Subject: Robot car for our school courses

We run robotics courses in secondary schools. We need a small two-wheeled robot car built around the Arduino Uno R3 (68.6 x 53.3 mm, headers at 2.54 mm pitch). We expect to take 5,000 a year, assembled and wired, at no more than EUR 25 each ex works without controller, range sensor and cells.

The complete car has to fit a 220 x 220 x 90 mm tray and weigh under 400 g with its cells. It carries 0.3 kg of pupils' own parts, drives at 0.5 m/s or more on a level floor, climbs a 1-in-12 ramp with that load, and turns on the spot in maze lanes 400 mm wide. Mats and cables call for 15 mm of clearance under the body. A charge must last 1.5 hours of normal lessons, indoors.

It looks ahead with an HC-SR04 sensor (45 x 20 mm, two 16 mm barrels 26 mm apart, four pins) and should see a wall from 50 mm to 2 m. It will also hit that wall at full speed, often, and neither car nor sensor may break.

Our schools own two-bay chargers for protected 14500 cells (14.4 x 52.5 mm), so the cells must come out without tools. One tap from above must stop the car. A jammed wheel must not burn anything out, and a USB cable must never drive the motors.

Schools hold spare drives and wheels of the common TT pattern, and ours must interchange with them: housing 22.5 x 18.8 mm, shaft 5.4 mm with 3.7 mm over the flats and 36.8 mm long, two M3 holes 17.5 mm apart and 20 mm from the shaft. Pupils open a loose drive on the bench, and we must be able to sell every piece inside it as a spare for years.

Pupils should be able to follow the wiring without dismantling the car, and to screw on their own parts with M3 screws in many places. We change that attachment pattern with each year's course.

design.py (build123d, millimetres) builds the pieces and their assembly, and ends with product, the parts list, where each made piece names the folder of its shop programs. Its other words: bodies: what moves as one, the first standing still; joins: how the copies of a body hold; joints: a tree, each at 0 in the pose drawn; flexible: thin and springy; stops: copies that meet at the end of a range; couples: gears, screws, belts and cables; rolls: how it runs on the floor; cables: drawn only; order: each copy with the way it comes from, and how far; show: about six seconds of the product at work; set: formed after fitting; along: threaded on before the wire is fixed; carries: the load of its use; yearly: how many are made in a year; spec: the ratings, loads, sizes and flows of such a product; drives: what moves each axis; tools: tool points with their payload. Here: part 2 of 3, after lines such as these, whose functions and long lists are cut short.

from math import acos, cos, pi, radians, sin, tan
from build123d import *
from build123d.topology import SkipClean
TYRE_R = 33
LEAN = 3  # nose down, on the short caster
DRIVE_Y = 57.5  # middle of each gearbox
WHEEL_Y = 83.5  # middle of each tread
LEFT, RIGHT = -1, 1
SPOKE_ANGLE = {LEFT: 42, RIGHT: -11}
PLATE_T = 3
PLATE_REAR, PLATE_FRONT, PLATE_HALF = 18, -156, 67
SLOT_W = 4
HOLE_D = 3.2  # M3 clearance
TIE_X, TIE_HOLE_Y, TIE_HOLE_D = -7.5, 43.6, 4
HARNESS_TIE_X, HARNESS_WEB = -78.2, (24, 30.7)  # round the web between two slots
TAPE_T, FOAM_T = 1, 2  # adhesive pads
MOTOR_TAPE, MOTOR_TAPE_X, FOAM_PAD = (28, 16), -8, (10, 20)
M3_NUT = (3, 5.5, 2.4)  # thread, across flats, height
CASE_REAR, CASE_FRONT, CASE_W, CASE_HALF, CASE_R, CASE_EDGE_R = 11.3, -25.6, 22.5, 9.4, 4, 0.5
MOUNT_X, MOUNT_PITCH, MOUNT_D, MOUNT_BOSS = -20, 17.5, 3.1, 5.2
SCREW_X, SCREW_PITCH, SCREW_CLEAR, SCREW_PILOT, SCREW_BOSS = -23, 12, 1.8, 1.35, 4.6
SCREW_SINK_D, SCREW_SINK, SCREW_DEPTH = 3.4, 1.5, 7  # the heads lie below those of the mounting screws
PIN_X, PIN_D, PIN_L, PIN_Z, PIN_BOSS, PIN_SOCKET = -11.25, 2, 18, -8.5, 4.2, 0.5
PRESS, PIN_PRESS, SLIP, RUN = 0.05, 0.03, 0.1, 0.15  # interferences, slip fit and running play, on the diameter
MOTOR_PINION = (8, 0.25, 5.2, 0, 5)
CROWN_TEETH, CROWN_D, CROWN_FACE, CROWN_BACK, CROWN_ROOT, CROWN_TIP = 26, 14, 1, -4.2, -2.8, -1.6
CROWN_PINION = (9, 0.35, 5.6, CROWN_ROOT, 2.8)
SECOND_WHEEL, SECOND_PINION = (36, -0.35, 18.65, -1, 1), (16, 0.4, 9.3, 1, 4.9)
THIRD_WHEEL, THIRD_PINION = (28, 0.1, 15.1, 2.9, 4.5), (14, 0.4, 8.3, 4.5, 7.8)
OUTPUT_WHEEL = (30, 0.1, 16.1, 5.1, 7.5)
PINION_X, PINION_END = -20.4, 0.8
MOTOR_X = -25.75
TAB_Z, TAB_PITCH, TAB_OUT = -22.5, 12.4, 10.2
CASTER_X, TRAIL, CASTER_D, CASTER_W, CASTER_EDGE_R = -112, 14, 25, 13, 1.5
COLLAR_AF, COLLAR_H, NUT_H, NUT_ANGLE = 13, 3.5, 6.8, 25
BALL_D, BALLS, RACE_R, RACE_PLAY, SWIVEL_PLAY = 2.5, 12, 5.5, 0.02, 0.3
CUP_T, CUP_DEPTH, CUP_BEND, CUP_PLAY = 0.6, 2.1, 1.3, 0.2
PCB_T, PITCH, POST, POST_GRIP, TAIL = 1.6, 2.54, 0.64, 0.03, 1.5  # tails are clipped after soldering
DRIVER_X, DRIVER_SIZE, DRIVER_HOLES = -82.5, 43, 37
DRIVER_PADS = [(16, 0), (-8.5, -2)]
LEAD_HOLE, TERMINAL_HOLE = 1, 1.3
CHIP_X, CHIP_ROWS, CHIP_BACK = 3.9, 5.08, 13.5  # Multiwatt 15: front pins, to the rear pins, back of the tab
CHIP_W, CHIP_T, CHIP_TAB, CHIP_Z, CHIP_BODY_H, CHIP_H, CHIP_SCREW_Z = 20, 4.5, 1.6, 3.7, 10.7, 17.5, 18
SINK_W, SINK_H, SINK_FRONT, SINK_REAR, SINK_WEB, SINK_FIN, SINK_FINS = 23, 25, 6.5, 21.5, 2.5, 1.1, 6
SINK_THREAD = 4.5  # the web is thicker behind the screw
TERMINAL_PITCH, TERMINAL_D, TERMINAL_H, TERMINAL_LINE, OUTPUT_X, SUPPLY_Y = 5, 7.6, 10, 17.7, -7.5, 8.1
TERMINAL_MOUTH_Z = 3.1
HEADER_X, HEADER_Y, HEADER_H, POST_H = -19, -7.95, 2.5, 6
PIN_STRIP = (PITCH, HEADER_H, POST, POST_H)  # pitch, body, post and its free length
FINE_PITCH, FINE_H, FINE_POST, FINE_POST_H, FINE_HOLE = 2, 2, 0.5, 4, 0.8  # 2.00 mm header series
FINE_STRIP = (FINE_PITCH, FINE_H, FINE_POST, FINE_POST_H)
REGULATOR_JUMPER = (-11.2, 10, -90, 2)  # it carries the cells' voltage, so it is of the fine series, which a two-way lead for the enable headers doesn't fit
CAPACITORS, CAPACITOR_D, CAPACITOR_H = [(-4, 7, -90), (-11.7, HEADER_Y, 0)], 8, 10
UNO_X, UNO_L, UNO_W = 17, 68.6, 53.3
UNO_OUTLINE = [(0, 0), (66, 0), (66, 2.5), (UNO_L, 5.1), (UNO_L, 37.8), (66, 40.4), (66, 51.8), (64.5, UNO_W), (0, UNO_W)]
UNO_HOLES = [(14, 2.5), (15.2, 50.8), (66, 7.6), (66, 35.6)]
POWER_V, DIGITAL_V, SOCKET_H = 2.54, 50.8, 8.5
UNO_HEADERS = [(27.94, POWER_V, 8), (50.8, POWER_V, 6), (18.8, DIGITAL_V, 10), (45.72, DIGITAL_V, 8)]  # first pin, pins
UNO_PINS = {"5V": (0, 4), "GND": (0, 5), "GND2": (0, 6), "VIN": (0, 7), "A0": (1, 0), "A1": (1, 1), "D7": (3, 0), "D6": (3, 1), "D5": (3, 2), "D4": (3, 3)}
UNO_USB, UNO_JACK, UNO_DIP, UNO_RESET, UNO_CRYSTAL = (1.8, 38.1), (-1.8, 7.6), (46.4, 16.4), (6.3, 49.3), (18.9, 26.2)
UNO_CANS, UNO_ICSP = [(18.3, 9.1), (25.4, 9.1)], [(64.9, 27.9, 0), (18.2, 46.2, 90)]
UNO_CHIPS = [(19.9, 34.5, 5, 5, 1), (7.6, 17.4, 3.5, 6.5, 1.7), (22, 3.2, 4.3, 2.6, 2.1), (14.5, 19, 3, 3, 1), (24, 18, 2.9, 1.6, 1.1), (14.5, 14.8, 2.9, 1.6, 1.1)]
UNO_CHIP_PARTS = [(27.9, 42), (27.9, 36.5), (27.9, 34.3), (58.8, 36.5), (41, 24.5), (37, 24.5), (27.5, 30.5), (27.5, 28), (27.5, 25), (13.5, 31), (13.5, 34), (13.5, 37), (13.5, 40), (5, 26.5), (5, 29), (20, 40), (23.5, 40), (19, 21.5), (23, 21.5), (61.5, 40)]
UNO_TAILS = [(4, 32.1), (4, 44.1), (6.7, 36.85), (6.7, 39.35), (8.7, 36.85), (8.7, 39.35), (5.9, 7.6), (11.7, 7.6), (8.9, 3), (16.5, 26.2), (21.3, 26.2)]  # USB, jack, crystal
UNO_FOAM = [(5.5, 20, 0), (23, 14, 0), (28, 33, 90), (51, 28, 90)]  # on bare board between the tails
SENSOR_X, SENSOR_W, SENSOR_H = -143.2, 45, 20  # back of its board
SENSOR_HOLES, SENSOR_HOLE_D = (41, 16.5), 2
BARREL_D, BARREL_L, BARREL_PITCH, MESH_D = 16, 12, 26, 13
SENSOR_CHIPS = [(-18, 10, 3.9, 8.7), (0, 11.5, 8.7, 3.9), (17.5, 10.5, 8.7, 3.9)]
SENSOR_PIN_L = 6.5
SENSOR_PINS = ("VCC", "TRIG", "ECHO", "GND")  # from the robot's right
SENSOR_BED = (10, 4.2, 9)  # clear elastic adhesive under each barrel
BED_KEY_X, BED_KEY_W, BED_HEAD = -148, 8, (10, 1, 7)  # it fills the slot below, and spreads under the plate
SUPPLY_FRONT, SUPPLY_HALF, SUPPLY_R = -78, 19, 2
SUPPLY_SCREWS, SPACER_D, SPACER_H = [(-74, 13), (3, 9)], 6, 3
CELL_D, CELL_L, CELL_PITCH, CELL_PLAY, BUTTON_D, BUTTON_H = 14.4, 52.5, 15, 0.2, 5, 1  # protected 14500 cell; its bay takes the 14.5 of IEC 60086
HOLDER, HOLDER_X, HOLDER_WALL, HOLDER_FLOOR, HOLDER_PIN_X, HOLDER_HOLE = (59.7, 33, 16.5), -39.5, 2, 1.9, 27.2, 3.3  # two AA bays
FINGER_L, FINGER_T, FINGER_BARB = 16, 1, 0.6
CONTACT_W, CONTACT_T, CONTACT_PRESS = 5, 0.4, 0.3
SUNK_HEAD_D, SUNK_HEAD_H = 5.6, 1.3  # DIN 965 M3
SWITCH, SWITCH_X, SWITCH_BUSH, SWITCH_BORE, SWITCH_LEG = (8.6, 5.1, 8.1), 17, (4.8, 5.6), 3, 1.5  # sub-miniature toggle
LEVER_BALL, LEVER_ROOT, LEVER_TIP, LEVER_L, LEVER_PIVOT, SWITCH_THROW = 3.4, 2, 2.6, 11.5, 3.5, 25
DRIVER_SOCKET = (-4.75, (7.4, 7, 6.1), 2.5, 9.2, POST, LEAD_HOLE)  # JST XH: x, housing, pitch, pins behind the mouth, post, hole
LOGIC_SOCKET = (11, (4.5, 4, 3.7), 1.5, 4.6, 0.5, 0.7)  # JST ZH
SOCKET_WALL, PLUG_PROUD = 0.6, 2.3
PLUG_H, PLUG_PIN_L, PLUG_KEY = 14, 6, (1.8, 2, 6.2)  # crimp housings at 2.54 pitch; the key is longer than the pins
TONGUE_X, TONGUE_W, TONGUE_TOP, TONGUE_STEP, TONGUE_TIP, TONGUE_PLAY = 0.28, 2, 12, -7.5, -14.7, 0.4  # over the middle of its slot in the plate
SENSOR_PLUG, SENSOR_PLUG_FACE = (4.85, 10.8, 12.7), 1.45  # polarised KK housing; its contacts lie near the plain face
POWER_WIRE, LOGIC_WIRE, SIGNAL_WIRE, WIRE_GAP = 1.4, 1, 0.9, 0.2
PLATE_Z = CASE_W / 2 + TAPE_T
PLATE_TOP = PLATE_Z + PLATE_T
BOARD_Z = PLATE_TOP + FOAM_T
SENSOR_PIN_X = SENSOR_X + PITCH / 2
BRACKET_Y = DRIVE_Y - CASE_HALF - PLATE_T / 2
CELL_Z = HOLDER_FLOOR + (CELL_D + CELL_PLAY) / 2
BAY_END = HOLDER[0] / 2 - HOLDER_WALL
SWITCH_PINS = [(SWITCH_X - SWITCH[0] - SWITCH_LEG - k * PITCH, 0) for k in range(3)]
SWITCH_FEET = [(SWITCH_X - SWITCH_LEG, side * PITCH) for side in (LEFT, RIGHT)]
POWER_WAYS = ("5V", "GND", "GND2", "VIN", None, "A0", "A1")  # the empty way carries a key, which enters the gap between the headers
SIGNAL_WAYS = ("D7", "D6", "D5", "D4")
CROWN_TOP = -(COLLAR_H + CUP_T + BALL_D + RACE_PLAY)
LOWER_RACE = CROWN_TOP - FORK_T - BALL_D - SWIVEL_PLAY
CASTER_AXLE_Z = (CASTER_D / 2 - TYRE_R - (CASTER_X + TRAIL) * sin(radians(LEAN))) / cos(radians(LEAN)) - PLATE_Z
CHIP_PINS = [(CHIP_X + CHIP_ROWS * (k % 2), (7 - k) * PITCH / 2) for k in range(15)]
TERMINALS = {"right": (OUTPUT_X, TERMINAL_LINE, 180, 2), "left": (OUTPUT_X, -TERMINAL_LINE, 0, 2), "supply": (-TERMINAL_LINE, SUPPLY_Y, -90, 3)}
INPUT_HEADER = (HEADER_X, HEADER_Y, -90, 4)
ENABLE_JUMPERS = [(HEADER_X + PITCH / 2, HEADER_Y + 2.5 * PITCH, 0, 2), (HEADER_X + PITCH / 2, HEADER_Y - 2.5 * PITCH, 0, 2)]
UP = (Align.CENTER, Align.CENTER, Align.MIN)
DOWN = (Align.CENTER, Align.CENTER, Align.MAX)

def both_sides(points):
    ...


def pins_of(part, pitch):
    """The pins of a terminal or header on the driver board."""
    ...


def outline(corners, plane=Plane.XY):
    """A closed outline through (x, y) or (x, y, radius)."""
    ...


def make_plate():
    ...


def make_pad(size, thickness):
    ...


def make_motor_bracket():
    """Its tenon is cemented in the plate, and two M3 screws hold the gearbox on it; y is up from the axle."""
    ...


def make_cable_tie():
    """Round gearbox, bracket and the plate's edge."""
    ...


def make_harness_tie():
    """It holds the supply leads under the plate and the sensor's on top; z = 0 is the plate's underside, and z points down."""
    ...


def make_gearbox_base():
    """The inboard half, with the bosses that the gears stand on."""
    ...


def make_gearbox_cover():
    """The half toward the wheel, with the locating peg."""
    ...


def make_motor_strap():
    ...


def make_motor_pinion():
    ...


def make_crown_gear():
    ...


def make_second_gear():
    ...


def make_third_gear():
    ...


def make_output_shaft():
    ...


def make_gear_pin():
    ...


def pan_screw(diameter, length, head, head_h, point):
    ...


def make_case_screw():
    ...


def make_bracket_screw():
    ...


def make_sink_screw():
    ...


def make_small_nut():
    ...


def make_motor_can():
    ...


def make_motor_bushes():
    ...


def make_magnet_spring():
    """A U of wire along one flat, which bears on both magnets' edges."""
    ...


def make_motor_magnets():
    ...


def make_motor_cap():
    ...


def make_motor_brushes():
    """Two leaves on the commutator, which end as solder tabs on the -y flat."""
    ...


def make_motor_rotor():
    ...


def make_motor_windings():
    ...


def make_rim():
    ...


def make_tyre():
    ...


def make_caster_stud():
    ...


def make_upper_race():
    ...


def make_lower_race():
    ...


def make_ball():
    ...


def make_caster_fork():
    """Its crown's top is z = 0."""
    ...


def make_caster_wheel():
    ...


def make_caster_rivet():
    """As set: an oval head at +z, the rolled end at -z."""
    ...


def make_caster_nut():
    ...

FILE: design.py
# ---------------------------------------------------------------- motor driver


def make_driver_board():
    with BuildPart() as board:
        Box(DRIVER_SIZE, DRIVER_SIZE, PCB_T, align=UP)
        with GridLocations(DRIVER_HOLES, DRIVER_HOLES, 2, 2):
            Hole(HOLE_D / 2)
        with Locations(*CHIP_PINS, *[pin for header in (INPUT_HEADER, *ENABLE_JUMPERS) for pin in pins_of(header, PITCH)]):
            Hole(LEAD_HOLE / 2)
        with Locations(*pins_of(REGULATOR_JUMPER, FINE_PITCH)):
            Hole(FINE_HOLE / 2)
        with Locations(*[pin for terminal in TERMINALS.values() for pin in pins_of(terminal, TERMINAL_PITCH)]):
            Hole(TERMINAL_HOLE / 2)
    return board.part


def sink_profile():
    """The extrusion: two long flanks, and four fins behind the web."""
    step, edge = (SINK_W - SINK_FIN) / (SINK_FINS - 1), SINK_W / 2
    corners = [(CHIP_BACK, SINK_FIN - edge), (SINK_FRONT, SINK_FIN - edge), (SINK_FRONT, -edge)]
    for k in range(SINK_FINS):
        y, root = k * step - edge, CHIP_BACK + (SINK_THREAD if k == SINK_FINS // 2 - 1 else SINK_WEB)
        corners += [(SINK_REAR, y), (SINK_REAR, y + SINK_FIN)]
        if k < SINK_FINS - 1:
            corners += [(root + 0.6, y + SINK_FIN), (root, y + SINK_FIN + 0.6), (root, y + step - 0.6), (root + 0.6, y + step)]
    return [*corners, (SINK_FRONT, edge), (SINK_FRONT, edge - SINK_FIN), (CHIP_BACK, edge - SINK_FIN)]


def make_heat_sink():
    with BuildPart() as sink:
        extrude(outline(sink_profile()), amount=SINK_H, dir=(0, 0, 1))
        with Locations(Location((CHIP_BACK, 0, CHIP_SCREW_Z), (0, 90, 0))):
            Cylinder(1.5, SINK_THREAD + 1, align=UP, mode=Mode.SUBTRACT)  # M3
    return sink.part


def make_bridge_chip():
    with BuildPart() as chip:
        with Locations((CHIP_BACK - CHIP_TAB, 0, CHIP_Z)):
            Box(CHIP_T - CHIP_TAB, CHIP_W, CHIP_BODY_H, align=(Align.MAX, Align.CENTER, Align.MIN))
    return chip.part


def make_bridge_leads():
    """The chip's tab and its fifteen staggered leads."""
    stem, top = CHIP_BACK - CHIP_T + 1.4, CHIP_Z + CHIP_H
    with BuildPart() as leads:
        tab = [(-CHIP_W / 2, CHIP_Z), (CHIP_W / 2, CHIP_Z), (CHIP_W / 2, top - 2), (CHIP_W / 2 - 2, top), (2 - CHIP_W / 2, top), (-CHIP_W / 2, top - 2)]
        extrude(outline(tab, Plane.YZ.offset(CHIP_BACK)), amount=CHIP_TAB, dir=(-1, 0, 0))
        with Locations(Location((CHIP_BACK, 0, CHIP_SCREW_Z), (0, 90, 0))):
            Hole(1.85)
        for x, y in CHIP_PINS:
            low = -PCB_T - TAIL
            lead = [(x - 0.25, low), (x + 0.25, low), (x + 0.25, 1.7), (stem + 0.5, 2.7), (stem + 0.5, CHIP_Z), (stem, CHIP_Z), (stem, 3.15), (x - 0.25, 2.15)]
            extrude(outline(lead, Plane.XZ.offset(-y)), amount=0.35, both=True)
    return leads.part


def terminal_housing(poles):
    """Wires enter from -y."""
    half = TERMINAL_D / 2
    section = [(-half, 0), (half, 0), (half, 6), (half - 1.3, 7.2), (half - 1.6, TERMINAL_H), (1.4 - half, TERMINAL_H), (-half, 6.5)]
    with BuildPart() as housing:
        extrude(outline(section, Plane.YZ), amount=poles * TERMINAL_PITCH / 2, both=True)
        with GridLocations(TERMINAL_PITCH, 0, poles, 1):
            Hole(0.5)
            with Locations((0, -1, 1)):
                Box(3.2, TERMINAL_D - 2, 4.6, align=UP, mode=Mode.SUBTRACT)
            with Locations((0, 0, 5.6)):
                Cylinder(1.85, TERMINAL_H, align=UP, mode=Mode.SUBTRACT)
        with Locations((0, 0, TERMINAL_H)), GridLocations(TERMINAL_PITCH, 0, poles - 1, 1):
            Box(0.5, 3.4, 3, mode=Mode.SUBTRACT)
    return housing.part


def terminal_clamps(poles):
    with BuildPart() as clamps:
        with GridLocations(TERMINAL_PITCH, 0, poles, 1):
            with Locations((0, -0.8, 1)):
                Box(3.2, TERMINAL_D - 2.4, 4.6, align=UP)
            with Locations((0, -1.6, TERMINAL_MOUTH_Z)):
                Box(2.4, 4, 2.2, mode=Mode.SUBTRACT)
            with Locations((0, 0, 5.6)):
                Cylinder(1.75, 2.4, align=UP)
            with Locations((0, 0, 8)):
                Box(4, 0.6, 1.2, mode=Mode.SUBTRACT)
            with Locations((0, 0, 1)):
                Cylinder(0.5, 1 + PCB_T + TAIL, align=DOWN)
    return clamps.part


def make_motor_terminal():
    return terminal_housing(2)


def make_motor_terminal_clamps():
    return terminal_clamps(2)


def make_supply_terminal():
    return terminal_housing(3)


def make_supply_terminal_clamps():
    return terminal_clamps(3)


def make_header(count, series=PIN_STRIP):
    pitch, body, post, _ = series
    with BuildPart() as strip:
        with BuildSketch():
            Rectangle(count * pitch - 0.04, body)
            with GridLocations(pitch, 0, count, 1):
                Rectangle(post - POST_GRIP, post - POST_GRIP, mode=Mode.SUBTRACT)
            with GridLocations(pitch, body, count - 1, 2):
                Rectangle(post, post, rotation=45, mode=Mode.SUBTRACT)  # where the strip snaps
        extrude(amount=body)
    return strip.part


def make_header_pins(count, series=PIN_STRIP):
    pitch, body, post, free = series
    with BuildPart() as pins:
        with Locations((0, 0, -PCB_T - TAIL)), GridLocations(pitch, 0, count, 1):
            Box(post, post, PCB_T + TAIL + body + free, align=UP)
    return pins.part


def make_jumper(series=PIN_STRIP):
    pitch, body, post, free = series
    with BuildPart() as jumper:
        Box(2 * pitch - 0.1, body - 0.1, free + 0.3, align=UP)
        with GridLocations(pitch, 0, 2, 1):
            Box(post - POST_GRIP, post - POST_GRIP, free + 1, align=UP, mode=Mode.SUBTRACT)
        with Locations((0, 0, free + 0.3)):
            Box(pitch + body / 2, body / 2, 2, mode=Mode.SUBTRACT)
    return jumper.part


def make_capacitor():
    with BuildPart() as can:
        Cylinder(CAPACITOR_D / 2, CAPACITOR_H - 1.2, align=UP)
        fillet(can.edges().sort_by(Axis.Z)[-1], 0.5)
        with Locations((0, 0, 1.2)):
            Torus(CAPACITOR_D / 2 + 0.2, 0.5, mode=Mode.SUBTRACT)
    return can.part


def make_capacitor_base():
    half = CAPACITOR_D / 2 + 0.15
    with BuildPart() as base:
        extrude(outline([(half, -half), (half, half), (1.5 - half, half), (-half, half - 1.5), (-half, 1.5 - half), (1.5 - half, -half)]), amount=1.2, dir=(0, 0, 1))
    return base.part


# ---------------------------------------------------------------- controller; z = 0 is the top of its board


def uno_sockets():
    return [(u + k * PITCH, v) for u, v, count in UNO_HEADERS for k in range(count)]


def make_uno_board():
    with BuildPart() as board:
        extrude(outline([(*corner, 1) if corner[0] == 0 else corner for corner in UNO_OUTLINE]), amount=PCB_T, dir=(0, 0, -1))
        with Locations(*UNO_HOLES):
            Hole(HOLE_D / 2)
    return board.part


def make_uno_headers():
    with BuildPart() as headers:
        for u, v, count in UNO_HEADERS:
            with Locations((u + (count - 1) * PITCH / 2, v)):
                Box(count * PITCH + 0.4, HEADER_H, SOCKET_H, align=UP)
        with Locations((0, 0, SOCKET_H)), Locations(*uno_sockets()):
            Box(1, 1, 2, align=DOWN, mode=Mode.SUBTRACT)
            Box(POST - POST_GRIP, POST - POST_GRIP, PLUG_PIN_L + 0.5, align=DOWN, mode=Mode.SUBTRACT)  # between the contact's leaves
        with Locations(*[Location((u, v), angle) for u, v, angle in UNO_ICSP]):
            Box(2 * PITCH, 3 * PITCH, HEADER_H, align=UP)
    return headers.part


def make_uno_jack():
    """For a 5.5 x 2.1 plug."""
    u, v = UNO_JACK
    mouth = Plane.YZ.offset(u)
    with BuildPart() as jack:
        extrude(outline([(v - 4.5, 0), (v + 4.5, 0), (v + 4.5, 11, 0.5), (v - 4.5, 11, 0.5)], mouth), amount=3.5, dir=(1, 0, 0))
        extrude(outline([(v - 4.4, 0), (v + 4.4, 0), (v + 4.4, 10.6, 4.2), (v - 4.4, 10.6, 4.2)], mouth), amount=13.7, dir=(1, 0, 0))
        with BuildSketch(mouth), Locations((v, 6.4)):
            Circle(3.15)
            Circle(1, mode=Mode.SUBTRACT)
        extrude(amount=10, mode=Mode.SUBTRACT)
    return jack.part


def make_uno_chips():
    with BuildPart() as chips:
        with Locations(UNO_DIP):
            Box(14 * PITCH, 10, 4, align=UP)  # socket
            with Locations((0, 0, 4)):
                Box(14 * PITCH - 0.8, 7, 3.8, align=UP)
        chamfer(chips.edges().group_by(Axis.Z)[-1], 0.4)
        with Locations((UNO_DIP[0] + 7 * PITCH - 0.4, UNO_DIP[1], 7.8)):
            Cylinder(1.2, 1.6, mode=Mode.SUBTRACT)
        for u, v, length, width, height in UNO_CHIPS:
            with Locations((u, v)):
                Box(length, width, height, align=UP)
        with Locations(*UNO_CANS):
            Box(6.6, 6.6, 1, align=UP)
    return chips.part


def make_uno_usb_socket():
    """USB type B."""
    u, v = UNO_USB
    with BuildPart() as shell:
        with Locations(UNO_USB):
            Box(16.2, 12, 10.9, align=UP)
        fillet(shell.edges().filter_by(Axis.X), 0.5)
        mouth = [(v - 4.2, 1.5), (v + 4.2, 1.5), (v + 4.2, 7.8), (v + 2.7, 9.3), (v - 2.7, 9.3), (v - 4.2, 7.8)]
        extrude(outline(mouth, Plane.YZ.offset(u - 8.1)), amount=9, dir=(1, 0, 0), mode=Mode.SUBTRACT)
        with Locations((u + 6, v, 5.2)), GridLocations(0, 12, 1, 2):
            Box(0.3, 0.6, 10.4, mode=Mode.SUBTRACT)  # seams of the folded back
        lance = [(u + 3.5, 7.8), (u - 6, 6.6), (u - 6, 4.2), (u + 3.5, 3), (u + 3.5, 3.4), (u - 5.6, 4.5), (u - 5.6, 6.3), (u + 3.5, 7.4)]  # round each side spring
        for side in (LEFT, RIGHT):
            extrude(outline(lance, Plane.XZ.offset(side * 6 - v)), amount=0.3, both=True, mode=Mode.SUBTRACT)
    return shell.part


def make_uno_small_parts():
    """The USB tongue, the reset button, lamps and chip parts."""
    with BuildPart() as parts:
        with Locations((UNO_USB[0] - 3.1, UNO_USB[1], 5.2)):
            Box(8, 5.6, 3.2)
        with Locations((*UNO_RESET, 2.4)):
            Cylinder(1.7, 1.2, align=UP)
        with Locations(*UNO_CHIP_PARTS):
            Box(2, 1.2, 0.8, align=UP)
    return parts.part


def make_uno_metal_parts():
    """Capacitor cans, crystal, reset frame, legs, pins and solder tails."""
    with BuildPart() as metal:
        with Locations((0, 0, 1)), Locations(*UNO_CANS):
            Cylinder(3.15, 4.8, align=UP)
        with BuildSketch(), Locations(UNO_CRYSTAL):
            SlotOverall(10.8, 4.2)
        extrude(amount=3.6)
        fillet(metal.edges().filter_by_position(Axis.Z, 3.5, 6).filter_by(lambda edge: edge.bounding_box().size.Z < 0.1), 0.5)
        with Locations(UNO_RESET):
            Box(6, 6, 2.4, align=UP)
        with Locations((*UNO_DIP, 4)), GridLocations(PITCH, 7.6, 14, 2):
            Box(1.3, 0.6, 2.2, align=UP)
        with Locations(*[Location((u, v, HEADER_H), (0, 0, angle)) for u, v, angle in UNO_ICSP]), GridLocations(PITCH, PITCH, 2, 3):
            Box(POST, POST, POST_H, align=UP)
        with Locations((UNO_JACK[0] + 9.5, UNO_JACK[1] - 4.6)):
            Box(2.4, 0.4, 5, align=UP)
        u, v, length, width, _ = UNO_CHIPS[1]
        with Locations((u + length / 2 + 0.8, v)), GridLocations(0, 2.3, 1, 3):
            Box(1.6, 0.7, 0.8, align=UP)  # the regulator's legs and tab
        with Locations((u - length / 2 - 0.8, v)):
            Box(1.6, width / 2, 0.8, align=UP)
        with Locations((0, 0, -PCB_T)):
            with Locations(*uno_sockets(), *UNO_TAILS):
                Box(POST, POST, TAIL, align=DOWN)
            with Locations(UNO_DIP), GridLocations(PITCH, 3 * PITCH, 14, 2):
                Box(POST, POST, TAIL, align=DOWN)
            with Locations(*[Location((u, v), angle) for u, v, angle in UNO_ICSP]), GridLocations(PITCH, PITCH, 2, 3):
                Box(POST, POST, TAIL, align=DOWN)
    return metal.part


# ---------------------------------------------------------------- range sensor; z = 0 is the back of its board, y is up


def make_sensor_board():
    with BuildPart() as board:
        with Locations((0, SENSOR_H / 2)):
            Box(SENSOR_W, SENSOR_H, PCB_T, align=UP)
            with GridLocations(*SENSOR_HOLES, 2, 2):
                Hole(SENSOR_HOLE_D / 2)
    return board.part


def make_sensor_barrels():
    with BuildPart() as barrels:
        with Locations((0, SENSOR_H / 2 + 0.5, PCB_T)), GridLocations(BARREL_PITCH, 0, 2, 1):
            Cylinder(BARREL_D / 2, BARREL_L, align=UP)
        fillet(barrels.edges().group_by(Axis.Z)[-1], 0.5)
        with Locations((0, SENSOR_H / 2 + 0.5, PCB_T + BARREL_L)), GridLocations(BARREL_PITCH, 0, 2, 1):
            Cylinder(MESH_D / 2, 1, align=DOWN, mode=Mode.SUBTRACT)
        with BuildSketch(Plane.XY.offset(PCB_T)), Locations((0, SENSOR_H - 2.6)):
            SlotOverall(10.2, 3.8)  # crystal
        extrude(amount=3.5)
    return barrels.part


def make_sensor_mesh():
    with BuildPart() as mesh:
        with Locations((0, SENSOR_H / 2 + 0.5, PCB_T + BARREL_L - 1)), GridLocations(BARREL_PITCH, 0, 2, 1):
            Cylinder(MESH_D / 2, 0.5, align=UP)
    return mesh.part


def make_sensor_chips():
    with BuildPart() as chips:
        for x, y, length, width in SENSOR_CHIPS:
            with Locations((x, y)):
                Box(length, width, 1.6, align=DOWN)
        with Locations((0, HEADER_H / 2)):
            Box(4 * PITCH, HEADER_H, PITCH, align=DOWN)
    return chips.part


def make_sensor_pins():
    """Header pins, chip legs and two rows of chip parts."""
    with BuildPart() as pins:
        with Locations((0, -SENSOR_PIN_L / 2, -PITCH / 2)), GridLocations(PITCH, 0, 4, 1):
            Box(POST, SENSOR_PIN_L, POST)
        with Locations((0, HEADER_H + 0.8)), GridLocations(PITCH, 0, 4, 1):
            Box(POST, 1.6, PITCH / 2 + POST / 2, align=DOWN)
        for x, y, length, width in SENSOR_CHIPS:
            with Locations(Location((x, y), 0 if length > width else 90)), GridLocations(PITCH / 2, 4.9, 7, 2):
                Box(0.45, 1, 0.9, align=DOWN)
        with Locations((0, SENSOR_H / 2 + 1)), GridLocations(17, 2.2, 2, 7):
            Box(2, 1, 0.7, align=DOWN)
    return pins.part


def make_sensor_bed():
    """It lets the barrels give way, until the plate's nose takes a knock."""
    with BuildPart() as bed:
        Box(*SENSOR_BED, align=(Align.CENTER, Align.MIN, Align.MIN))
        with Locations((0, SENSOR_H / 2 + 0.5)):
            Hole(BARREL_D / 2)
        with Locations((0, -PLATE_T, SENSOR_X - PCB_T - BED_KEY_X)):
            Box(BED_KEY_W, PLATE_T, SLOT_W, align=(Align.CENTER, Align.MIN, Align.CENTER))
            Box(*BED_HEAD, align=(Align.CENTER, Align.MAX, Align.CENTER))
    return bed.part


# ---------------------------------------------------------------- supply; z = 0 is the parts side of the battery board


def socket_pins(socket):
    x, _, pitch, back, *_ = socket
    return [(x + side * pitch / 2, back - SUPPLY_HALF) for side in (LEFT, RIGHT)]


def make_battery_board():
    with BuildPart() as board:
        with BuildSketch(), Locations(((SUPPLY_FRONT + PLATE_REAR) / 2, 0)):
            RectangleRounded(PLATE_REAR - SUPPLY_FRONT, 2 * SUPPLY_HALF, SUPPLY_R)
        extrude(amount=PCB_T)
        with Locations(*both_sides(SUPPLY_SCREWS)):
            Hole(HOLE_D / 2)
        with Locations(*both_sides([(HOLDER_X, CELL_PITCH / 2)])):
            Hole(HOLDER_HOLE / 2)
        with Locations(*both_sides([(HOLDER_X + HOLDER_PIN_X, CELL_PITCH / 2)]), *SWITCH_PINS, *SWITCH_FEET):
            Hole(LEAD_HOLE / 2)
        for socket in (DRIVER_SOCKET, LOGIC_SOCKET):
            with Locations(*socket_pins(socket)):
                Hole(socket[-1] / 2)
    return board.part


def make_board_screw():
    """Its wafer head stays 1 below the boards on the plate."""
    return pan_screw(3, 12, 6, 1, 0.35)


def make_board_spacer():
    with BuildPart() as spacer:
        Cylinder(SPACER_D / 2, SPACER_H, align=UP)
        Hole(HOLE_D / 2)
    return spacer.part


def make_holder_screw():
    """Nylon, because its head lies under a cell's sleeve."""
    with BuildPart() as screw:
        Cone(1.5, SUNK_HEAD_D / 2, SUNK_HEAD_H, align=DOWN)
        Cylinder(1.5, 6, align=DOWN)
        for angle in (0, 90):
            Box(2.6, 0.7, 0.9, rotation=(0, 0, angle), align=DOWN, mode=Mode.SUBTRACT)
    return screw.part


def make_cell_holder():
    """Each bay has a finger that snaps over its cell, and two cheeks that keep a reversed cell off the plus contact."""
    length, width, height = HOLDER
    side, barb = (CELL_PITCH + CELL_D + CELL_PLAY) / 2, CELL_Z + 3.2
    finger = [(side, CELL_Z - 3), (side + FINGER_T, CELL_Z - 3), (side + FINGER_T, barb + 2), (side, barb + 2), (side - FINGER_BARB - CELL_PLAY / 2, barb + 0.2), (side, barb - 1.6)]
    with BuildPart() as holder:
        Box(length, width, height, align=UP)
        fillet(holder.edges().filter_by(Axis.Z), 1.5)
        with Locations((0, 0, CELL_Z - 3)):
            Box(2 * BAY_END, width, height, align=UP, mode=Mode.SUBTRACT)
        Box(2 * BAY_END, CELL_PITCH - CELL_D - CELL_PLAY + 0.1, barb, align=UP)  # the rib between the bays keeps each cell under its barb
        extrude(outline(finger, Plane.YZ), amount=FINGER_L / 2, both=True)
        mirror(about=Plane.XZ)
        with PolarLocations(0, 2):
            with Locations((0, CELL_PITCH / 2, CELL_Z)):
                Cylinder((CELL_D + CELL_PLAY) / 2, 2 * BAY_END, rotation=(0, 90, 0), mode=Mode.SUBTRACT)
            with Locations((BAY_END - BUTTON_H / 2, -CELL_PITCH / 2, HOLDER_FLOOR)), GridLocations(0, BUTTON_D + 4, 1, 2):
                Box(BUTTON_H, 3, height - HOLDER_FLOOR, align=UP)
        with GridLocations(0, CELL_PITCH, 1, 2):
            Hole(HOLDER_HOLE / 2)
            with Locations((0, 0, HOLDER_FLOOR)):
                Cone(1.5, SUNK_HEAD_D / 2, SUNK_HEAD_H, align=DOWN, mode=Mode.SUBTRACT)
                Cylinder(SUNK_HEAD_D / 2, CELL_D / 4, align=UP, mode=Mode.SUBTRACT)
        add(make_cell_contacts(), mode=Mode.SUBTRACT)
    return holder.part


def make_cell_contacts():
    """A plate and a leaf spring in each bay, a link at the front, and two pins at the rear."""
    wall, foot, tip = BAY_END - CONTACT_T, CELL_Z - 6, CELL_L - BAY_END + CONTACT_T - CONTACT_PRESS
    leaf = [(wall, foot), (wall, foot + 1.5), (tip, CELL_Z + 1), (wall - 0.6, CELL_Z + 5.5)]
    with BuildPart() as bay:
        extrude(outline([*leaf, *[(x + CONTACT_T, z) for x, z in leaf[::-1]]], Plane.XZ.offset(-CELL_PITCH / 2)), amount=CONTACT_W / 2, both=True)
        with Locations((wall + CONTACT_T / 2, -CELL_PITCH / 2, foot)):
            Box(CONTACT_T, CONTACT_W, CELL_Z + BUTTON_D / 2 - foot, align=UP)
    with BuildPart() as contacts:
        with PolarLocations(0, 2):
            add(bay.part)
        with Locations((-wall - CONTACT_T / 2, 0, foot)):
            Box(CONTACT_T, CELL_PITCH, 1.5, align=UP)
        with Locations((HOLDER_PIN_X + 0.1, 0, foot + 0.5)), GridLocations(0, CELL_PITCH, 1, 2):
            Box(0.5, 0.5, foot + 0.5 + PCB_T + TAIL, align=DOWN)
    return contacts.part


def make_cell():
    """z = 0 is the top of its button."""
    with BuildPart() as cell:
        with Locations((0, 0, -BUTTON_H)):
            Cylinder(CELL_D / 2, CELL_L - BUTTON_H, align=DOWN)
        fillet(cell.edges().filter_by(GeomType.CIRCLE), 0.6)
        Cylinder(BUTTON_D / 2, BUTTON_H, align=DOWN)
    return cell.part


def bent_pin(x, y, z, reach, size):
    """It rises through the board at (x, y), and turns at height z to run a reach along the board."""
    with Locations((x, y, z + size / 2)):
        Box(size, size, z + size / 2 + PCB_T + TAIL, align=DOWN)
    with Locations((x + reach[0] / 2, y + reach[1] / 2, z)):
        Box(abs(reach[0]) + size, abs(reach[1]) + size, size)


def make_switch():
    length, _, height = SWITCH
    with BuildPart() as body:
        with Locations((SWITCH_X - length / 2, 0)):
            Box(*SWITCH, align=UP)
        with Locations(Location((SWITCH_X, 0, height / 2), (0, 90, 0))):
            Cylinder(SWITCH_BUSH[0] / 2, SWITCH_BUSH[1], align=UP)
            with Locations((0, 0, LEVER_PIVOT)):
                Sphere(LEVER_BALL / 2 + 0.03, mode=Mode.SUBTRACT)
                Cylinder(SWITCH_BORE / 2, SWITCH_BUSH[1], align=UP, mode=Mode.SUBTRACT)
        for k, (x, y) in enumerate(SWITCH_PINS):
            bent_pin(x, y, height / 2 + (k - 1) * PITCH, (SWITCH_LEG + k * PITCH, 0), POST)
        with Locations((0, 0, height / 2)), Locations(*SWITCH_FEET):
            Box(POST, POST, height / 2 + PCB_T + TAIL, align=DOWN)
    return body.part


def make_switch_lever():
    neck = SWITCH_BUSH[1] - LEVER_PIVOT + 1
    with BuildPart() as lever:
        revolve(outline([(0, 0), (LEVER_ROOT / 2, 0), (LEVER_ROOT / 2, neck), (LEVER_TIP / 2, LEVER_L, 1), (0, LEVER_L)], Plane.XZ), Axis.Z)
        Sphere(LEVER_BALL / 2)
    return lever.part


def socket_housing(socket):
    """Side entry, with its mouth at the board's edge and a keyway in its roof."""
    x, (width, depth, height), *_ = socket
    with BuildPart() as housing:
        with Locations((x, depth / 2 - SUPPLY_HALF)):
            Box(width, depth, height, align=UP)
            with Locations((0, -2 * SOCKET_WALL, height / 2)):
                Box(width - 2 * SOCKET_WALL, depth, height - 2 * SOCKET_WALL, mode=Mode.SUBTRACT)
                Box(width / 4, depth, height, align=UP, mode=Mode.SUBTRACT)
        add(socket_posts(socket), mode=Mode.SUBTRACT)
    return housing.part


def socket_posts(socket):
    _, (_, _, height), _, back, post, _ = socket
    with BuildPart() as posts:
        for x, y in socket_pins(socket):
            bent_pin(x, y, height / 2, (0, 1 - back), post)
    return posts.part


def socket_plug(socket, lead):
    x, (width, depth, height), pitch, _, post, _ = socket
    length, wall = depth - 2 * SOCKET_WALL + PLUG_PROUD, SOCKET_WALL + SLIP / 2
    with BuildPart() as plug:
        with Locations(Location((x, -SUPPLY_HALF - PLUG_PROUD, height / 2), (-90, 0, 0))):
            Box(width - 2 * wall, height - 2 * wall, length, align=UP)
            Box(width, height - wall, 1, align=UP)  # grip
            with Locations((0, -height / 2, 0)):
                Box(width / 4 - SLIP, wall, length, align=(Align.CENTER, Align.MIN, Align.MIN))  # key
            with GridLocations(pitch, 0, 2, 1):
                Box(post - POST_GRIP, post - POST_GRIP, length, align=UP, mode=Mode.SUBTRACT)
                Cylinder((lead + WIRE_GAP) / 2, PLUG_PROUD, align=UP, mode=Mode.SUBTRACT)
    return plug.part


def make_driver_socket():
    return socket_housing(DRIVER_SOCKET)


def make_driver_socket_pins():
    return socket_posts(DRIVER_SOCKET)


def make_driver_plug():
    return socket_plug(DRIVER_SOCKET, POWER_WIRE)


def make_logic_socket():
    return socket_housing(LOGIC_SOCKET)


def make_logic_socket_pins():
    return socket_posts(LOGIC_SOCKET)


def make_logic_plug():
    return socket_plug(LOGIC_SOCKET, LOGIC_WIRE)


# ---------------------------------------------------------------- harness plugs; z = 0 is the face that seats


def crimp_housing(ways):
    with BuildPart() as housing:
        Box(ways * PITCH - 0.04, HEADER_H, PLUG_H, align=UP)
        with GridLocations(PITCH, 0, ways, 1):
            with Locations((0, 0, PLUG_H)):
                Box(1.6, 1.6, PLUG_H / 4, align=DOWN, mode=Mode.SUBTRACT)
            with Locations((0, HEADER_H / 2, PLUG_H / 2)):
                Box(1.6, 0.8, PLUG_H / 4, align=DOWN, mode=Mode.SUBTRACT)  # the contact's latch
    return housing.part


def crimp_pins(ways):
    with BuildPart() as pins:
        with Locations(*[((k - (len(ways) - 1) / 2) * PITCH, 0) for k, way in enumerate(ways) if way]):
            Box(POST, POST, PLUG_PIN_L, align=DOWN)
    return pins.part


def make_input_plug():
    with BuildPart() as plug:
        add(crimp_housing(len(SIGNAL_WAYS)))
        with GridLocations(PITCH, 0, len(SIGNAL_WAYS), 1):
            Box(POST - POST_GRIP, POST - POST_GRIP, POST_H + 0.5, align=UP, mode=Mode.SUBTRACT)
    return plug.part


def make_signal_plug():
    return crimp_housing(len(SIGNAL_WAYS))


def make_signal_plug_pins():
    return crimp_pins(SIGNAL_WAYS)


def make_power_plug():
    with BuildPart() as plug:
        add(crimp_housing(len(POWER_WAYS)))
        with Locations(((POWER_WAYS.index(None) - (len(POWER_WAYS) - 1) / 2) * PITCH, 0)):
            Box(*PLUG_KEY, align=DOWN)
    return plug.part


def make_power_plug_pins():
    return crimp_pins(POWER_WAYS)


def make_plug_tongue():
    """It passes the controller's edge into the plate. On a plug turned round it lands on the board, before a pin finds a socket."""
    face, inner = -HEADER_H / 2, -POWER_V - TONGUE_PLAY
    edge = [(face, TONGUE_TOP), (face, 0), (face - TONGUE_PLAY, 0), (face - TONGUE_PLAY, TONGUE_STEP), (inner, TONGUE_STEP, 1),
            (inner, TONGUE_TIP), (inner - TONGUE_W, TONGUE_TIP), (inner - TONGUE_W, TONGUE_TOP)]
    with BuildPart() as tongue:
        extrude(outline(edge, Plane.YZ.offset(TONGUE_X)), amount=PLATE_T / 2, both=True)
    return tongue.part


def make_sensor_plug():
    """Turned half round it would stand on the plate, and the sensor could not be set down."""
    thick, width, height = SENSOR_PLUG
    with BuildPart() as plug:
        with Locations((thick / 2 - SENSOR_PLUG_FACE, 0)):
            Box(thick, width, height, align=DOWN)
        with Locations((thick - SENSOR_PLUG_FACE, 0)), GridLocations(0, width - 1, 1, 2):
            Box(2, 1, height / 2, align=DOWN)  # polarising ribs
        with GridLocations(0, PITCH, 1, len(SENSOR_PINS)):
            Box(POST - POST_GRIP, POST - POST_GRIP, SENSOR_PIN_L + 0.5, align=DOWN, mode=Mode.SUBTRACT)
            with Locations((0, 0, -height)):
                Box(1.8, 1.8, height / 4, align=UP, mode=Mode.SUBTRACT)
    return plug.part


# ---------------------------------------------------------------- places

CHASSIS = Location((0, 0, TYRE_R), (0, -LEAN, 0))
CASTER = CHASSIS * Pos(CASTER_X, 0, PLATE_Z)
CASTER_AXLE = CASTER * Location((TRAIL, 0, CASTER_AXLE_Z), (-90, 0, 0))
DRIVER = CHASSIS * Pos(DRIVER_X, 0, BOARD_Z + PCB_T)
UNO = CHASSIS * Location((UNO_X, UNO_W / 2, BOARD_Z + PCB_T), (0, 0, 180))
SENSOR = CHASSIS * Plane((SENSOR_X, 0, PLATE_TOP), x_dir=(0, -1, 0), z_dir=(-1, 0, 0)).location
SUPPLY = CHASSIS * Location((0, 0, PLATE_Z - SPACER_H - PCB_T), (180, 0, 0))
HOLDER_PLACE = SUPPLY * Pos(HOLDER_X, 0)
PIVOT = SUPPLY * Pos(SWITCH_X + LEVER_PIVOT, 0, SWITCH[2] / 2)
SIDES = (LEFT, RIGHT)
GEARBOX = {side: CHASSIS * Plane((0, side * DRIVE_Y, 0), x_dir=(1, 0, 0), z_dir=(0, side, 0)).location for side in SIDES}
MOTOR = {side: GEARBOX[side] * Plane((MOTOR_X, 0, 0), x_dir=(0, 1, 0), z_dir=(1, 0, 0)).location for side in SIDES}


def in_mesh(angle, own_teeth, toward, other_teeth):
    """The angle of a wheel that lies in the direction `toward` of one that stands at `angle`."""
    return toward + 180 - (180 - own_teeth * (toward - angle)) / other_teeth


def train(side):
    """Where each turning part of a gearbox stands."""
    third = in_mesh(SPOKE_ANGLE[side], OUTPUT_WHEEL[0], 180, THIRD_PINION[0])
    second = in_mesh(third, THIRD_WHEEL[0], 0, SECOND_PINION[0])
    crown = in_mesh(second, SECOND_WHEEL[0], 180, CROWN_PINION[0])
    rotor = (180 - (crown - 180) * CROWN_TEETH) / MOTOR_PINION[0]
    return {
        "output": GEARBOX[side] * Rot(0, 0, SPOKE_ANGLE[side]),
        "wheel": GEARBOX[side] * Location((0, 0, WHEEL_Y - DRIVE_Y), (0, 0, SPOKE_ANGLE[side])),
        "third": GEARBOX[side] * Location((PIN_X, 0, 0), (0, 0, third)),
        "second": GEARBOX[side] * Rot(0, 0, second),
        "crown": GEARBOX[side] * Location((PIN_X, 0, 0), (0, 0, crown)),
        "rotor": MOTOR[side] * Rot(0, 0, rotor),
        "pinion": MOTOR[side] * Location((0, 0, PINION_X - MOTOR_X), (0, 0, rotor)),
    }


def on_driver(x, y, angle, *_):
    return DRIVER * Location((x, y), angle)


def uno_socket(name):
    header, pin = UNO_PINS[name]
    u, v, _ = UNO_HEADERS[header]
    return u + pin * PITCH, v


def on_uno(ways):
    """Where a plug with these ways stands on the controller's headers."""
    u, v = uno_socket(ways[0])
    return UNO * Pos(u + (len(ways) - 1) * PITCH / 2, v, SOCKET_H)


def copies(part, places):
    return [place * part for place in places]


if __name__ == "__main__":
    turning = {name: [train(side)[name] for side in SIDES] for name in train(LEFT)}
    gearboxes, motors = list(GEARBOX.values()), list(MOTOR.values())

    outputs = [on_driver(*TERMINALS[name]) for name in ("left", "right")]
    jumpers = [on_driver(*jumper) for jumper in ENABLE_JUMPERS]
    capacitors = [on_driver(*capacitor) for capacitor in CAPACITORS]
    rows = (CROWN_TOP + (BALL_D + RACE_PLAY) / 2, LOWER_RACE + (BALL_D + RACE_PLAY) / 2)
    foam = [DRIVER * Pos(x, y, -PCB_T - FOAM_T) for x, y in DRIVER_PADS] + [UNO * Location((u, v, -PCB_T - FOAM_T), (0, 0, angle)) for u, v, angle in UNO_FOAM]
    mounts = [box * Pos(MOUNT_X, side * MOUNT_PITCH / 2) for box in gearboxes for side in SIDES]
    posts = [CHASSIS * Pos(x, y, PLATE_Z) for x, y in both_sides(SUPPLY_SCREWS)]
    bays = [HOLDER_PLACE * Pos(0, side * CELL_PITCH / 2) for side in SIDES]
    assembly = Compound(children=[
        CHASSIS * Pos(0, 0, PLATE_Z) * make_plate(),  # Plate-1
        *copies(make_gearbox_base(), [box * Rot(180, 0, 0) for box in gearboxes]),  # Gearbox base
        *copies(make_gearbox_cover(), gearboxes),  # Gearbox cover
        *copies(make_case_screw(), [box * Pos(SCREW_X, side * SCREW_PITCH / 2, CASE_HALF - SCREW_SINK) for box in gearboxes for side in SIDES]),  # Gearbox screw
        *copies(make_gear_pin(), [box * Pos(PIN_X, 0, PIN_Z) for box in gearboxes]),  # Gear pin
        *copies(make_motor_pinion(), turning["pinion"]),  # Motor pinion
        *copies(make_crown_gear(), turning["crown"]),  # Crown gear
        *copies(make_second_gear(), turning["second"]),  # Second gear
        *copies(make_third_gear(), turning["third"]),  # Third gear
        *copies(make_output_shaft(), turning["output"]),  # Output gear shaft
        *copies(make_motor_can(), motors),  # Motor can
        *copies(make_motor_magnets(), motors),  # Motor magnets
        *copies(make_magnet_spring(), motors),  # Motor magnet spring
        *copies(make_motor_bushes(), motors),  # Motor bushes
        *copies(make_motor_cap(), motors),  # Motor end cap
        *copies(make_motor_brushes(), motors),  # Motor brushes
        *copies(make_motor_rotor(), turning["rotor"]),  # Motor rotor
        *copies(make_motor_windings(), turning["rotor"]),  # Motor windings
        *copies(make_motor_strap(), gearboxes),  # Motor strap
        *copies(make_pad(MOTOR_TAPE, TAPE_T), [CHASSIS * Pos(MOTOR_TAPE_X, side * DRIVE_Y, CASE_W / 2) for side in SIDES]),  # Gearbox tape
        *copies(make_motor_bracket(), [CHASSIS * Location((0, side * BRACKET_Y + PLATE_T / 2, 0), (90, 0, 0)) for side in SIDES]),  # Motor bracket
        *copies(make_bracket_screw(), [mount * Pos(0, 0, CASE_HALF) for mount in mounts]),  # Bracket screw
        *copies(make_small_nut(), [mount * Pos(0, 0, -CASE_HALF - PLATE_T - M3_NUT[2]) for mount in mounts]),  # Bracket nut
        *copies(make_cable_tie(), [CHASSIS * Pos(TIE_X, side * (PLATE_HALF + BRACKET_Y - PLATE_T / 2) / 2) for side in SIDES]),  # Cable tie
        *copies(make_rim(), turning["wheel"]),  # Rim
        *copies(make_tyre(), turning["wheel"]),  # Tyre
        CASTER * make_caster_stud(),  # Caster stud-1
        CASTER * Location((0, 0, -COLLAR_H - CUP_T), (180, 0, 0)) * make_upper_race(),  # Upper race cup-1
        CASTER * Pos(0, 0, LOWER_RACE) * make_lower_race(),  # Lower race cup-1
        *copies(make_ball(), [CASTER * Rot(0, 0, k * 360 / BALLS) * Pos(RACE_R, 0, z) for z in rows for k in range(BALLS)]),  # Swivel ball
        CASTER * Pos(0, 0, CROWN_TOP) * make_caster_fork(),  # Caster fork-1
        CASTER_AXLE * make_caster_wheel(),  # Caster wheel-1
        CASTER_AXLE * make_caster_rivet(),  # Caster rivet-1
        CASTER * Location((0, 0, PLATE_T), (0, 0, NUT_ANGLE)) * make_caster_nut(),  # Caster nut-1
        DRIVER * Pos(0, 0, -PCB_T) * make_driver_board(),  # Driver board-1
        DRIVER * make_heat_sink(),  # Heat sink-1
        DRIVER * make_bridge_chip(),  # Bridge chip-1
        DRIVER * make_bridge_leads(),  # Bridge chip tab and leads-1
        DRIVER * Location((CHIP_BACK - CHIP_TAB, 0, CHIP_SCREW_Z), (0, -90, 0)) * make_sink_screw(),  # Heat sink screw-1
        *copies(make_motor_terminal(), outputs),  # Motor terminal
        *copies(make_motor_terminal_clamps(), outputs),  # Motor terminal clamps
        on_driver(*TERMINALS["supply"]) * make_supply_terminal(),  # Supply terminal-1
        on_driver(*TERMINALS["supply"]) * make_supply_terminal_clamps(),  # Supply terminal clamps-1
        on_driver(*INPUT_HEADER) * make_header(4),  # Input header-1
        on_driver(*INPUT_HEADER) * make_header_pins(4),  # Input header pins-1
        *copies(make_header(2), jumpers),  # Jumper header
        *copies(make_header_pins(2), jumpers),  # Jumper header pins
        *copies(make_jumper(), [place * Pos(0, 0, HEADER_H) for place in jumpers]),  # Jumper
        on_driver(*REGULATOR_JUMPER) * make_header(2, FINE_STRIP),  # Regulator header-1
        on_driver(*REGULATOR_JUMPER) * make_header_pins(2, FINE_STRIP),  # Regulator header pins-1
        on_driver(*REGULATOR_JUMPER) * Pos(0, 0, FINE_H) * make_jumper(FINE_STRIP),  # Regulator jumper-1
        *copies(make_capacitor_base(), capacitors),  # Capacitor base
        *copies(make_capacitor(), [place * Pos(0, 0, 1.2) for place in capacitors]),  # Capacitor
        *copies(make_pad(FOAM_PAD, FOAM_T), foam),  # Foam pad
        UNO * make_uno_board(),  # Controller board-1
        UNO * make_uno_headers(),  # Controller headers-1
        UNO * make_uno_jack(),  # Controller power jack-1
        UNO * make_uno_chips(),  # Controller chips-1
        UNO * make_uno_usb_socket(),  # Controller USB socket-1
        UNO * make_uno_small_parts(),  # Controller small parts-1
        UNO * make_uno_metal_parts(),  # Controller pins and cans-1
        SENSOR * make_sensor_board(),  # Sensor board-1
        SENSOR * make_sensor_barrels(),  # Sensor transducers-1
        SENSOR * make_sensor_mesh(),  # Sensor mesh-1
        SENSOR * make_sensor_chips(),  # Sensor chips-1
        SENSOR * make_sensor_pins(),  # Sensor pins-1
        *copies(make_sensor_bed(), [SENSOR * Pos(side * BARREL_PITCH / 2, 0, PCB_T) for side in SIDES]),  # Sensor glue bed
        *copies(make_board_screw(), [post * Pos(0, 0, PLATE_T) for post in posts]),  # Board screw
        *copies(make_board_spacer(), [post * Pos(0, 0, -SPACER_H) for post in posts]),  # Board spacer
        *copies(make_small_nut(), [post * Pos(0, 0, -SPACER_H - PCB_T - M3_NUT[2]) for post in posts]),  # Board nut
        SUPPLY * Pos(0, 0, -PCB_T) * make_battery_board(),  # Battery board-1
        HOLDER_PLACE * make_cell_holder(),  # Cell holder-1
        HOLDER_PLACE * make_cell_contacts(),  # Cell holder contacts-1
        *copies(make_holder_screw(), [bay * Pos(0, 0, HOLDER_FLOOR) for bay in bays]),  # Holder screw
        *copies(make_small_nut(), [bay * Pos(0, 0, -PCB_T - M3_NUT[2]) for bay in bays]),  # Holder nut
        *copies(make_cell(), [bay * Location((side * (CONTACT_T - BAY_END), 0, CELL_Z), (0, -side * 90, 0)) for bay, side in zip(bays, SIDES)]),  # Cell
        SUPPLY * make_switch(),  # Power switch-1
        PIVOT * Rot(0, 90 - SWITCH_THROW / 2, 0) * make_switch_lever(),  # Power switch lever-1
        SUPPLY * make_driver_socket(),  # Driver lead socket-1
        SUPPLY * make_driver_socket_pins(),  # Driver lead socket pins-1
        SUPPLY * make_driver_plug(),  # Driver lead plug-1
        SUPPLY * make_logic_socket(),  # Controller lead socket-1
        SUPPLY * make_logic_socket_pins(),  # Controller lead socket pins-1
        SUPPLY * make_logic_plug(),  # Controller lead plug-1
        on_driver(*INPUT_HEADER) * Pos(0, 0, HEADER_H) * make_input_plug(),  # Input plug-1
        on_uno(SIGNAL_WAYS) * make_signal_plug(),  # Signal plug-1
        on_uno(SIGNAL_WAYS) * make_signal_plug_pins(),  # Signal plug pins-1
        on_uno(POWER_WAYS) * make_power_plug(),  # Power plug-1
        on_uno(POWER_WAYS) * make_power_plug_pins(),  # Power plug pins-1
        on_uno(POWER_WAYS) * make_plug_tongue(),  # Plug tongue-1
        CHASSIS * Pos(SENSOR_PIN_X, 0, PLATE_TOP) * make_sensor_plug(),  # Sensor plug-1
        CHASSIS * Location((HARNESS_TIE_X, sum(HARNESS_WEB) / 2, PLATE_Z), (180, 0, 0)) * make_harness_tie(),  # Harness tie-1
    ])


# ---------------------------------------------------------------- product


def point(place, *offset):
    return list((place * Pos(*offset)).position) if offset else list(place.position)


def way(place, *direction):
    return list((place * Pos(*direction)).position - place.position)


def wire(diameter, finish, *corners):
    """A lead along corners on the chassis, bent at three diameters and a little more."""
    corners = [Vector(point(CHASSIS, *corner)) for corner in corners]
    runs = [(b - a).normalized() for a, b in zip(corners, corners[1:])]
    through = [(corners[0], runs[0])]
    for corner, before, after in zip(corners[1:], runs, runs[1:]):
        reach = max(3.1 * diameter * tan(radians(before.get_angle(after)) / 2), 1)
        through += [(corner - before * reach, before), (corner + after * reach, after)]
    through.append((corners[-1], runs[-1]))
    return {"d": diameter, "finish": finish, "through": [["chassis", list(at), list(run)] for at, run in through]}


def uno_way(name):
    u, v = uno_socket(name)
    return UNO_X - u, UNO_W / 2 - v


def driver_ways(part, pitch):
    return [(DRIVER_X + x, y) for x, y in pins_of(part, pitch)]


def plug_ways(socket):
    """Where the leads of a plug on the battery board end."""
    return [(x, SUPPLY_HALF, PLATE_Z - SPACER_H - PCB_T - socket[1][2] / 2) for x, _ in socket_pins(socket)]


def wiring():
    """Each lead ends in a screw terminal or a plug; only the motors' tabs are soldered."""
    deck, lane = BOARD_Z + PCB_T, SIGNAL_WIRE + WIRE_GAP
    mouth, crimp, arch = deck + TERMINAL_MOUTH_Z, deck + SOCKET_H + PLUG_H * 3 / 4, deck + SOCKET_H + PLUG_H + 3.5
    leads = []

    # Motors: out of the side terminals, and down the first slot of each fan.
    for side, name in ((LEFT, "left"), (RIGHT, "right")):
        tab_x, tab_y = MOTOR_X + TAB_Z, side * (DRIVE_Y - TAB_OUT + 0.6)
        poles = sorted(driver_ways(TERMINALS[name], TERMINAL_PITCH), reverse=True)
        for (x, y), (slot_x, slot_y), tab_z in zip(poles, ((-85.4, side * 33), (-86.4, side * 36.5)), (-TAB_PITCH / 2, TAB_PITCH / 2)):
            leads.append(wire(POWER_WIRE, "white pvc", (x, y, mouth), (x, side * 25, mouth), (slot_x, slot_y, mouth), (slot_x, slot_y, PLATE_Z - 4),
                              (tab_x - 9, slot_y, PLATE_Z - 4), (tab_x, tab_y - side * 8, tab_z), (tab_x, tab_y, tab_z)))

    # Driver's supply: round the caster's nut, down outside the fork's sweep, and through the tie.
    under = PLATE_Z - (POWER_WIRE + WIRE_GAP) / 2
    ends = zip(driver_ways(TERMINALS["supply"], TERMINAL_PITCH), ((-100.4, 26.7), (-101, 29)), plug_ways(DRIVER_SOCKET), ("red pvc", "black pvc"))
    for k, ((x, y), slot, plug, finish) in enumerate(ends):
        step = k * (POWER_WIRE + WIRE_GAP)
        leads.append(wire(POWER_WIRE, finish, (x, y, mouth), (x - 8 - step, y, mouth), (x - 8 - step, 22 + step, mouth), (*slot, mouth), (*slot, PLATE_Z - 5.5),
                          (HARNESS_TIE_X - 5, 26.3 + step, under), (HARNESS_TIE_X + 8, 26.3 + step, under), (plug[0] - 12, 26.3 + step, plug[2]), (plug[0], 26.3 + step, plug[2]), plug))

    # Controller's supply: up a herringbone slot beside its headers.
    for (x, y, z), (slot_x, slot_y), name, finish in zip(plug_ways(LOGIC_SOCKET), ((-21, 30.5), (-22.5, 32)), ("GND2", "VIN"), ("black pvc", "red pvc")):
        u, v = uno_way(name)
        leads.append(wire(LOGIC_WIRE, finish, (x, y, z), (x, slot_y, z), (slot_x, slot_y, z), (slot_x, slot_y, deck), (u, slot_y + 1, arch), (u, v, arch), (u, v, crimp)))

    # Bridge inputs: a ribbon, left of the heat sink.
    for k, (name, (x, y)) in enumerate(zip(SIGNAL_WAYS, driver_ways(INPUT_HEADER, PITCH))):
        (u, v), top, drop = uno_way(name), arch + (3 - k) * lane, SOCKET_H - HEADER_H
        leads.append(wire(SIGNAL_WIRE, "white pvc", (u, v, crimp), (u, v, top), (-45, v, top), (-80, -18, top - drop), (x, y, top - drop), (x, y, crimp - drop)))

    # Sensor: along the top of the neck, through the tie, down the window's end and up into its plug.
    top, end = PLATE_TOP + lane / 2, PLATE_TOP - SENSOR_PLUG[2]
    for k, (name, level) in enumerate((("5V", 3), ("A1", 0), ("A0", 1), ("GND", 2))):
        (u, v), y, step, high, low = uno_way(name), (1.5 - k) * PITCH, k * lane, arch + level * lane, end - 3 - k * lane
        leads.append(wire(SIGNAL_WIRE, "white pvc", (u, v, crimp), (u, v, high), (-41, v, high), (-48, 25.4 + step, high), (-66, 25.4 + step, top), (-88, 25.4 + step, top),
                          (-97, 21.9 + step, top), (-112, 21.9 + step, top), (-138, 15 + step, top), (-138, 15 + step, low), (SENSOR_PIN_X, y, low), (SENSOR_PIN_X, y, end + SENSOR_PLUG[2] / 4)))
    return leads


def made(folder, material, finish, **more):
    return {"folder": folder, "material": material, "finish": finish, **more}


def unit(name, **parts):
    """The parts of one bought unit: material, finish, grams."""
    return {part.replace("_", " "): {"bought": name, "material": material, "finish": finish, "grams": grams} for part, (material, finish, grams) in parts.items()}


def named(piece, *numbers):
    return [f"{piece}-{number}" for number in numbers]


def put(names, place, direction, travel):
    return {"put": names if isinstance(names, list) else [names], "from": way(place, *direction), "travel": travel}


MOTOR_PARTS = unit("small brushed DC motor 130, 6 V, 9750 rpm, 1.2 A stall, with knurled shaft and suppression varistor",
                   Motor_can=("steel", "zinc steel", 5.3), Motor_magnets=("ferrite", "dark grey", 4.5), Motor_end_cap=("nylon", "#e6e3d8 plastic", 0.9),
                   Motor_magnet_spring=("spring steel", "steel", 0.05), Motor_bushes=("sintered bronze", "bronze", 0.3),
                   Motor_brushes=("phosphor bronze", "brass", 0.1), Motor_rotor=("steel", "steel", 4.2), Motor_windings=("copper", "copper", 1.7))
CONTROLLER_PARTS = unit("Arduino Uno R3 controller module, 7 to 12 V in, 5 V logic",
                        Controller_board=("FR4", "#0f5876 paint", 11), Controller_headers=("PBT", "black plastic", 3), Controller_power_jack=("PBT", "black plastic", 1.5),
                        Controller_chips=("epoxy", "#1c1d20 plastic", 4), Controller_USB_socket=("steel", "nickel", 3), Controller_small_parts=("ceramic", "#d9d2c0 plastic", 0.5),
                        Controller_pins_and_cans=("aluminium", "aluminium", 2))
SENSOR_PARTS = unit("HC-SR04 ultrasonic range sensor module, 5 V, 15 mA",
                    Sensor_board=("FR4", "#2c4870 paint", 2.8), Sensor_transducers=("aluminium", "aluminium", 4.6), Sensor_mesh=("steel", "black paint", 0.2),
                    Sensor_chips=("epoxy", "black plastic", 0.9), Sensor_pins=("brass", "tin", 0.3))
HOLDER_NAME = "battery holder for two AA or 14500 cells, pcb pins, leaf contacts, 3 A"
YELLOW, BLUE, NATURAL = "#e9c716 plastic", "#1d3fa8 plastic", "white plastic"
AXLE = [0, -1, 0]  # positive drives forward
SIDE_NAMES = ((LEFT, "left", 1), (RIGHT, "right", 2))
bodies, joints, couples, drives, joins, order = {"chassis": ["Plate-1"]}, [], [], [], [], [{"put": ["Plate-1"]}]
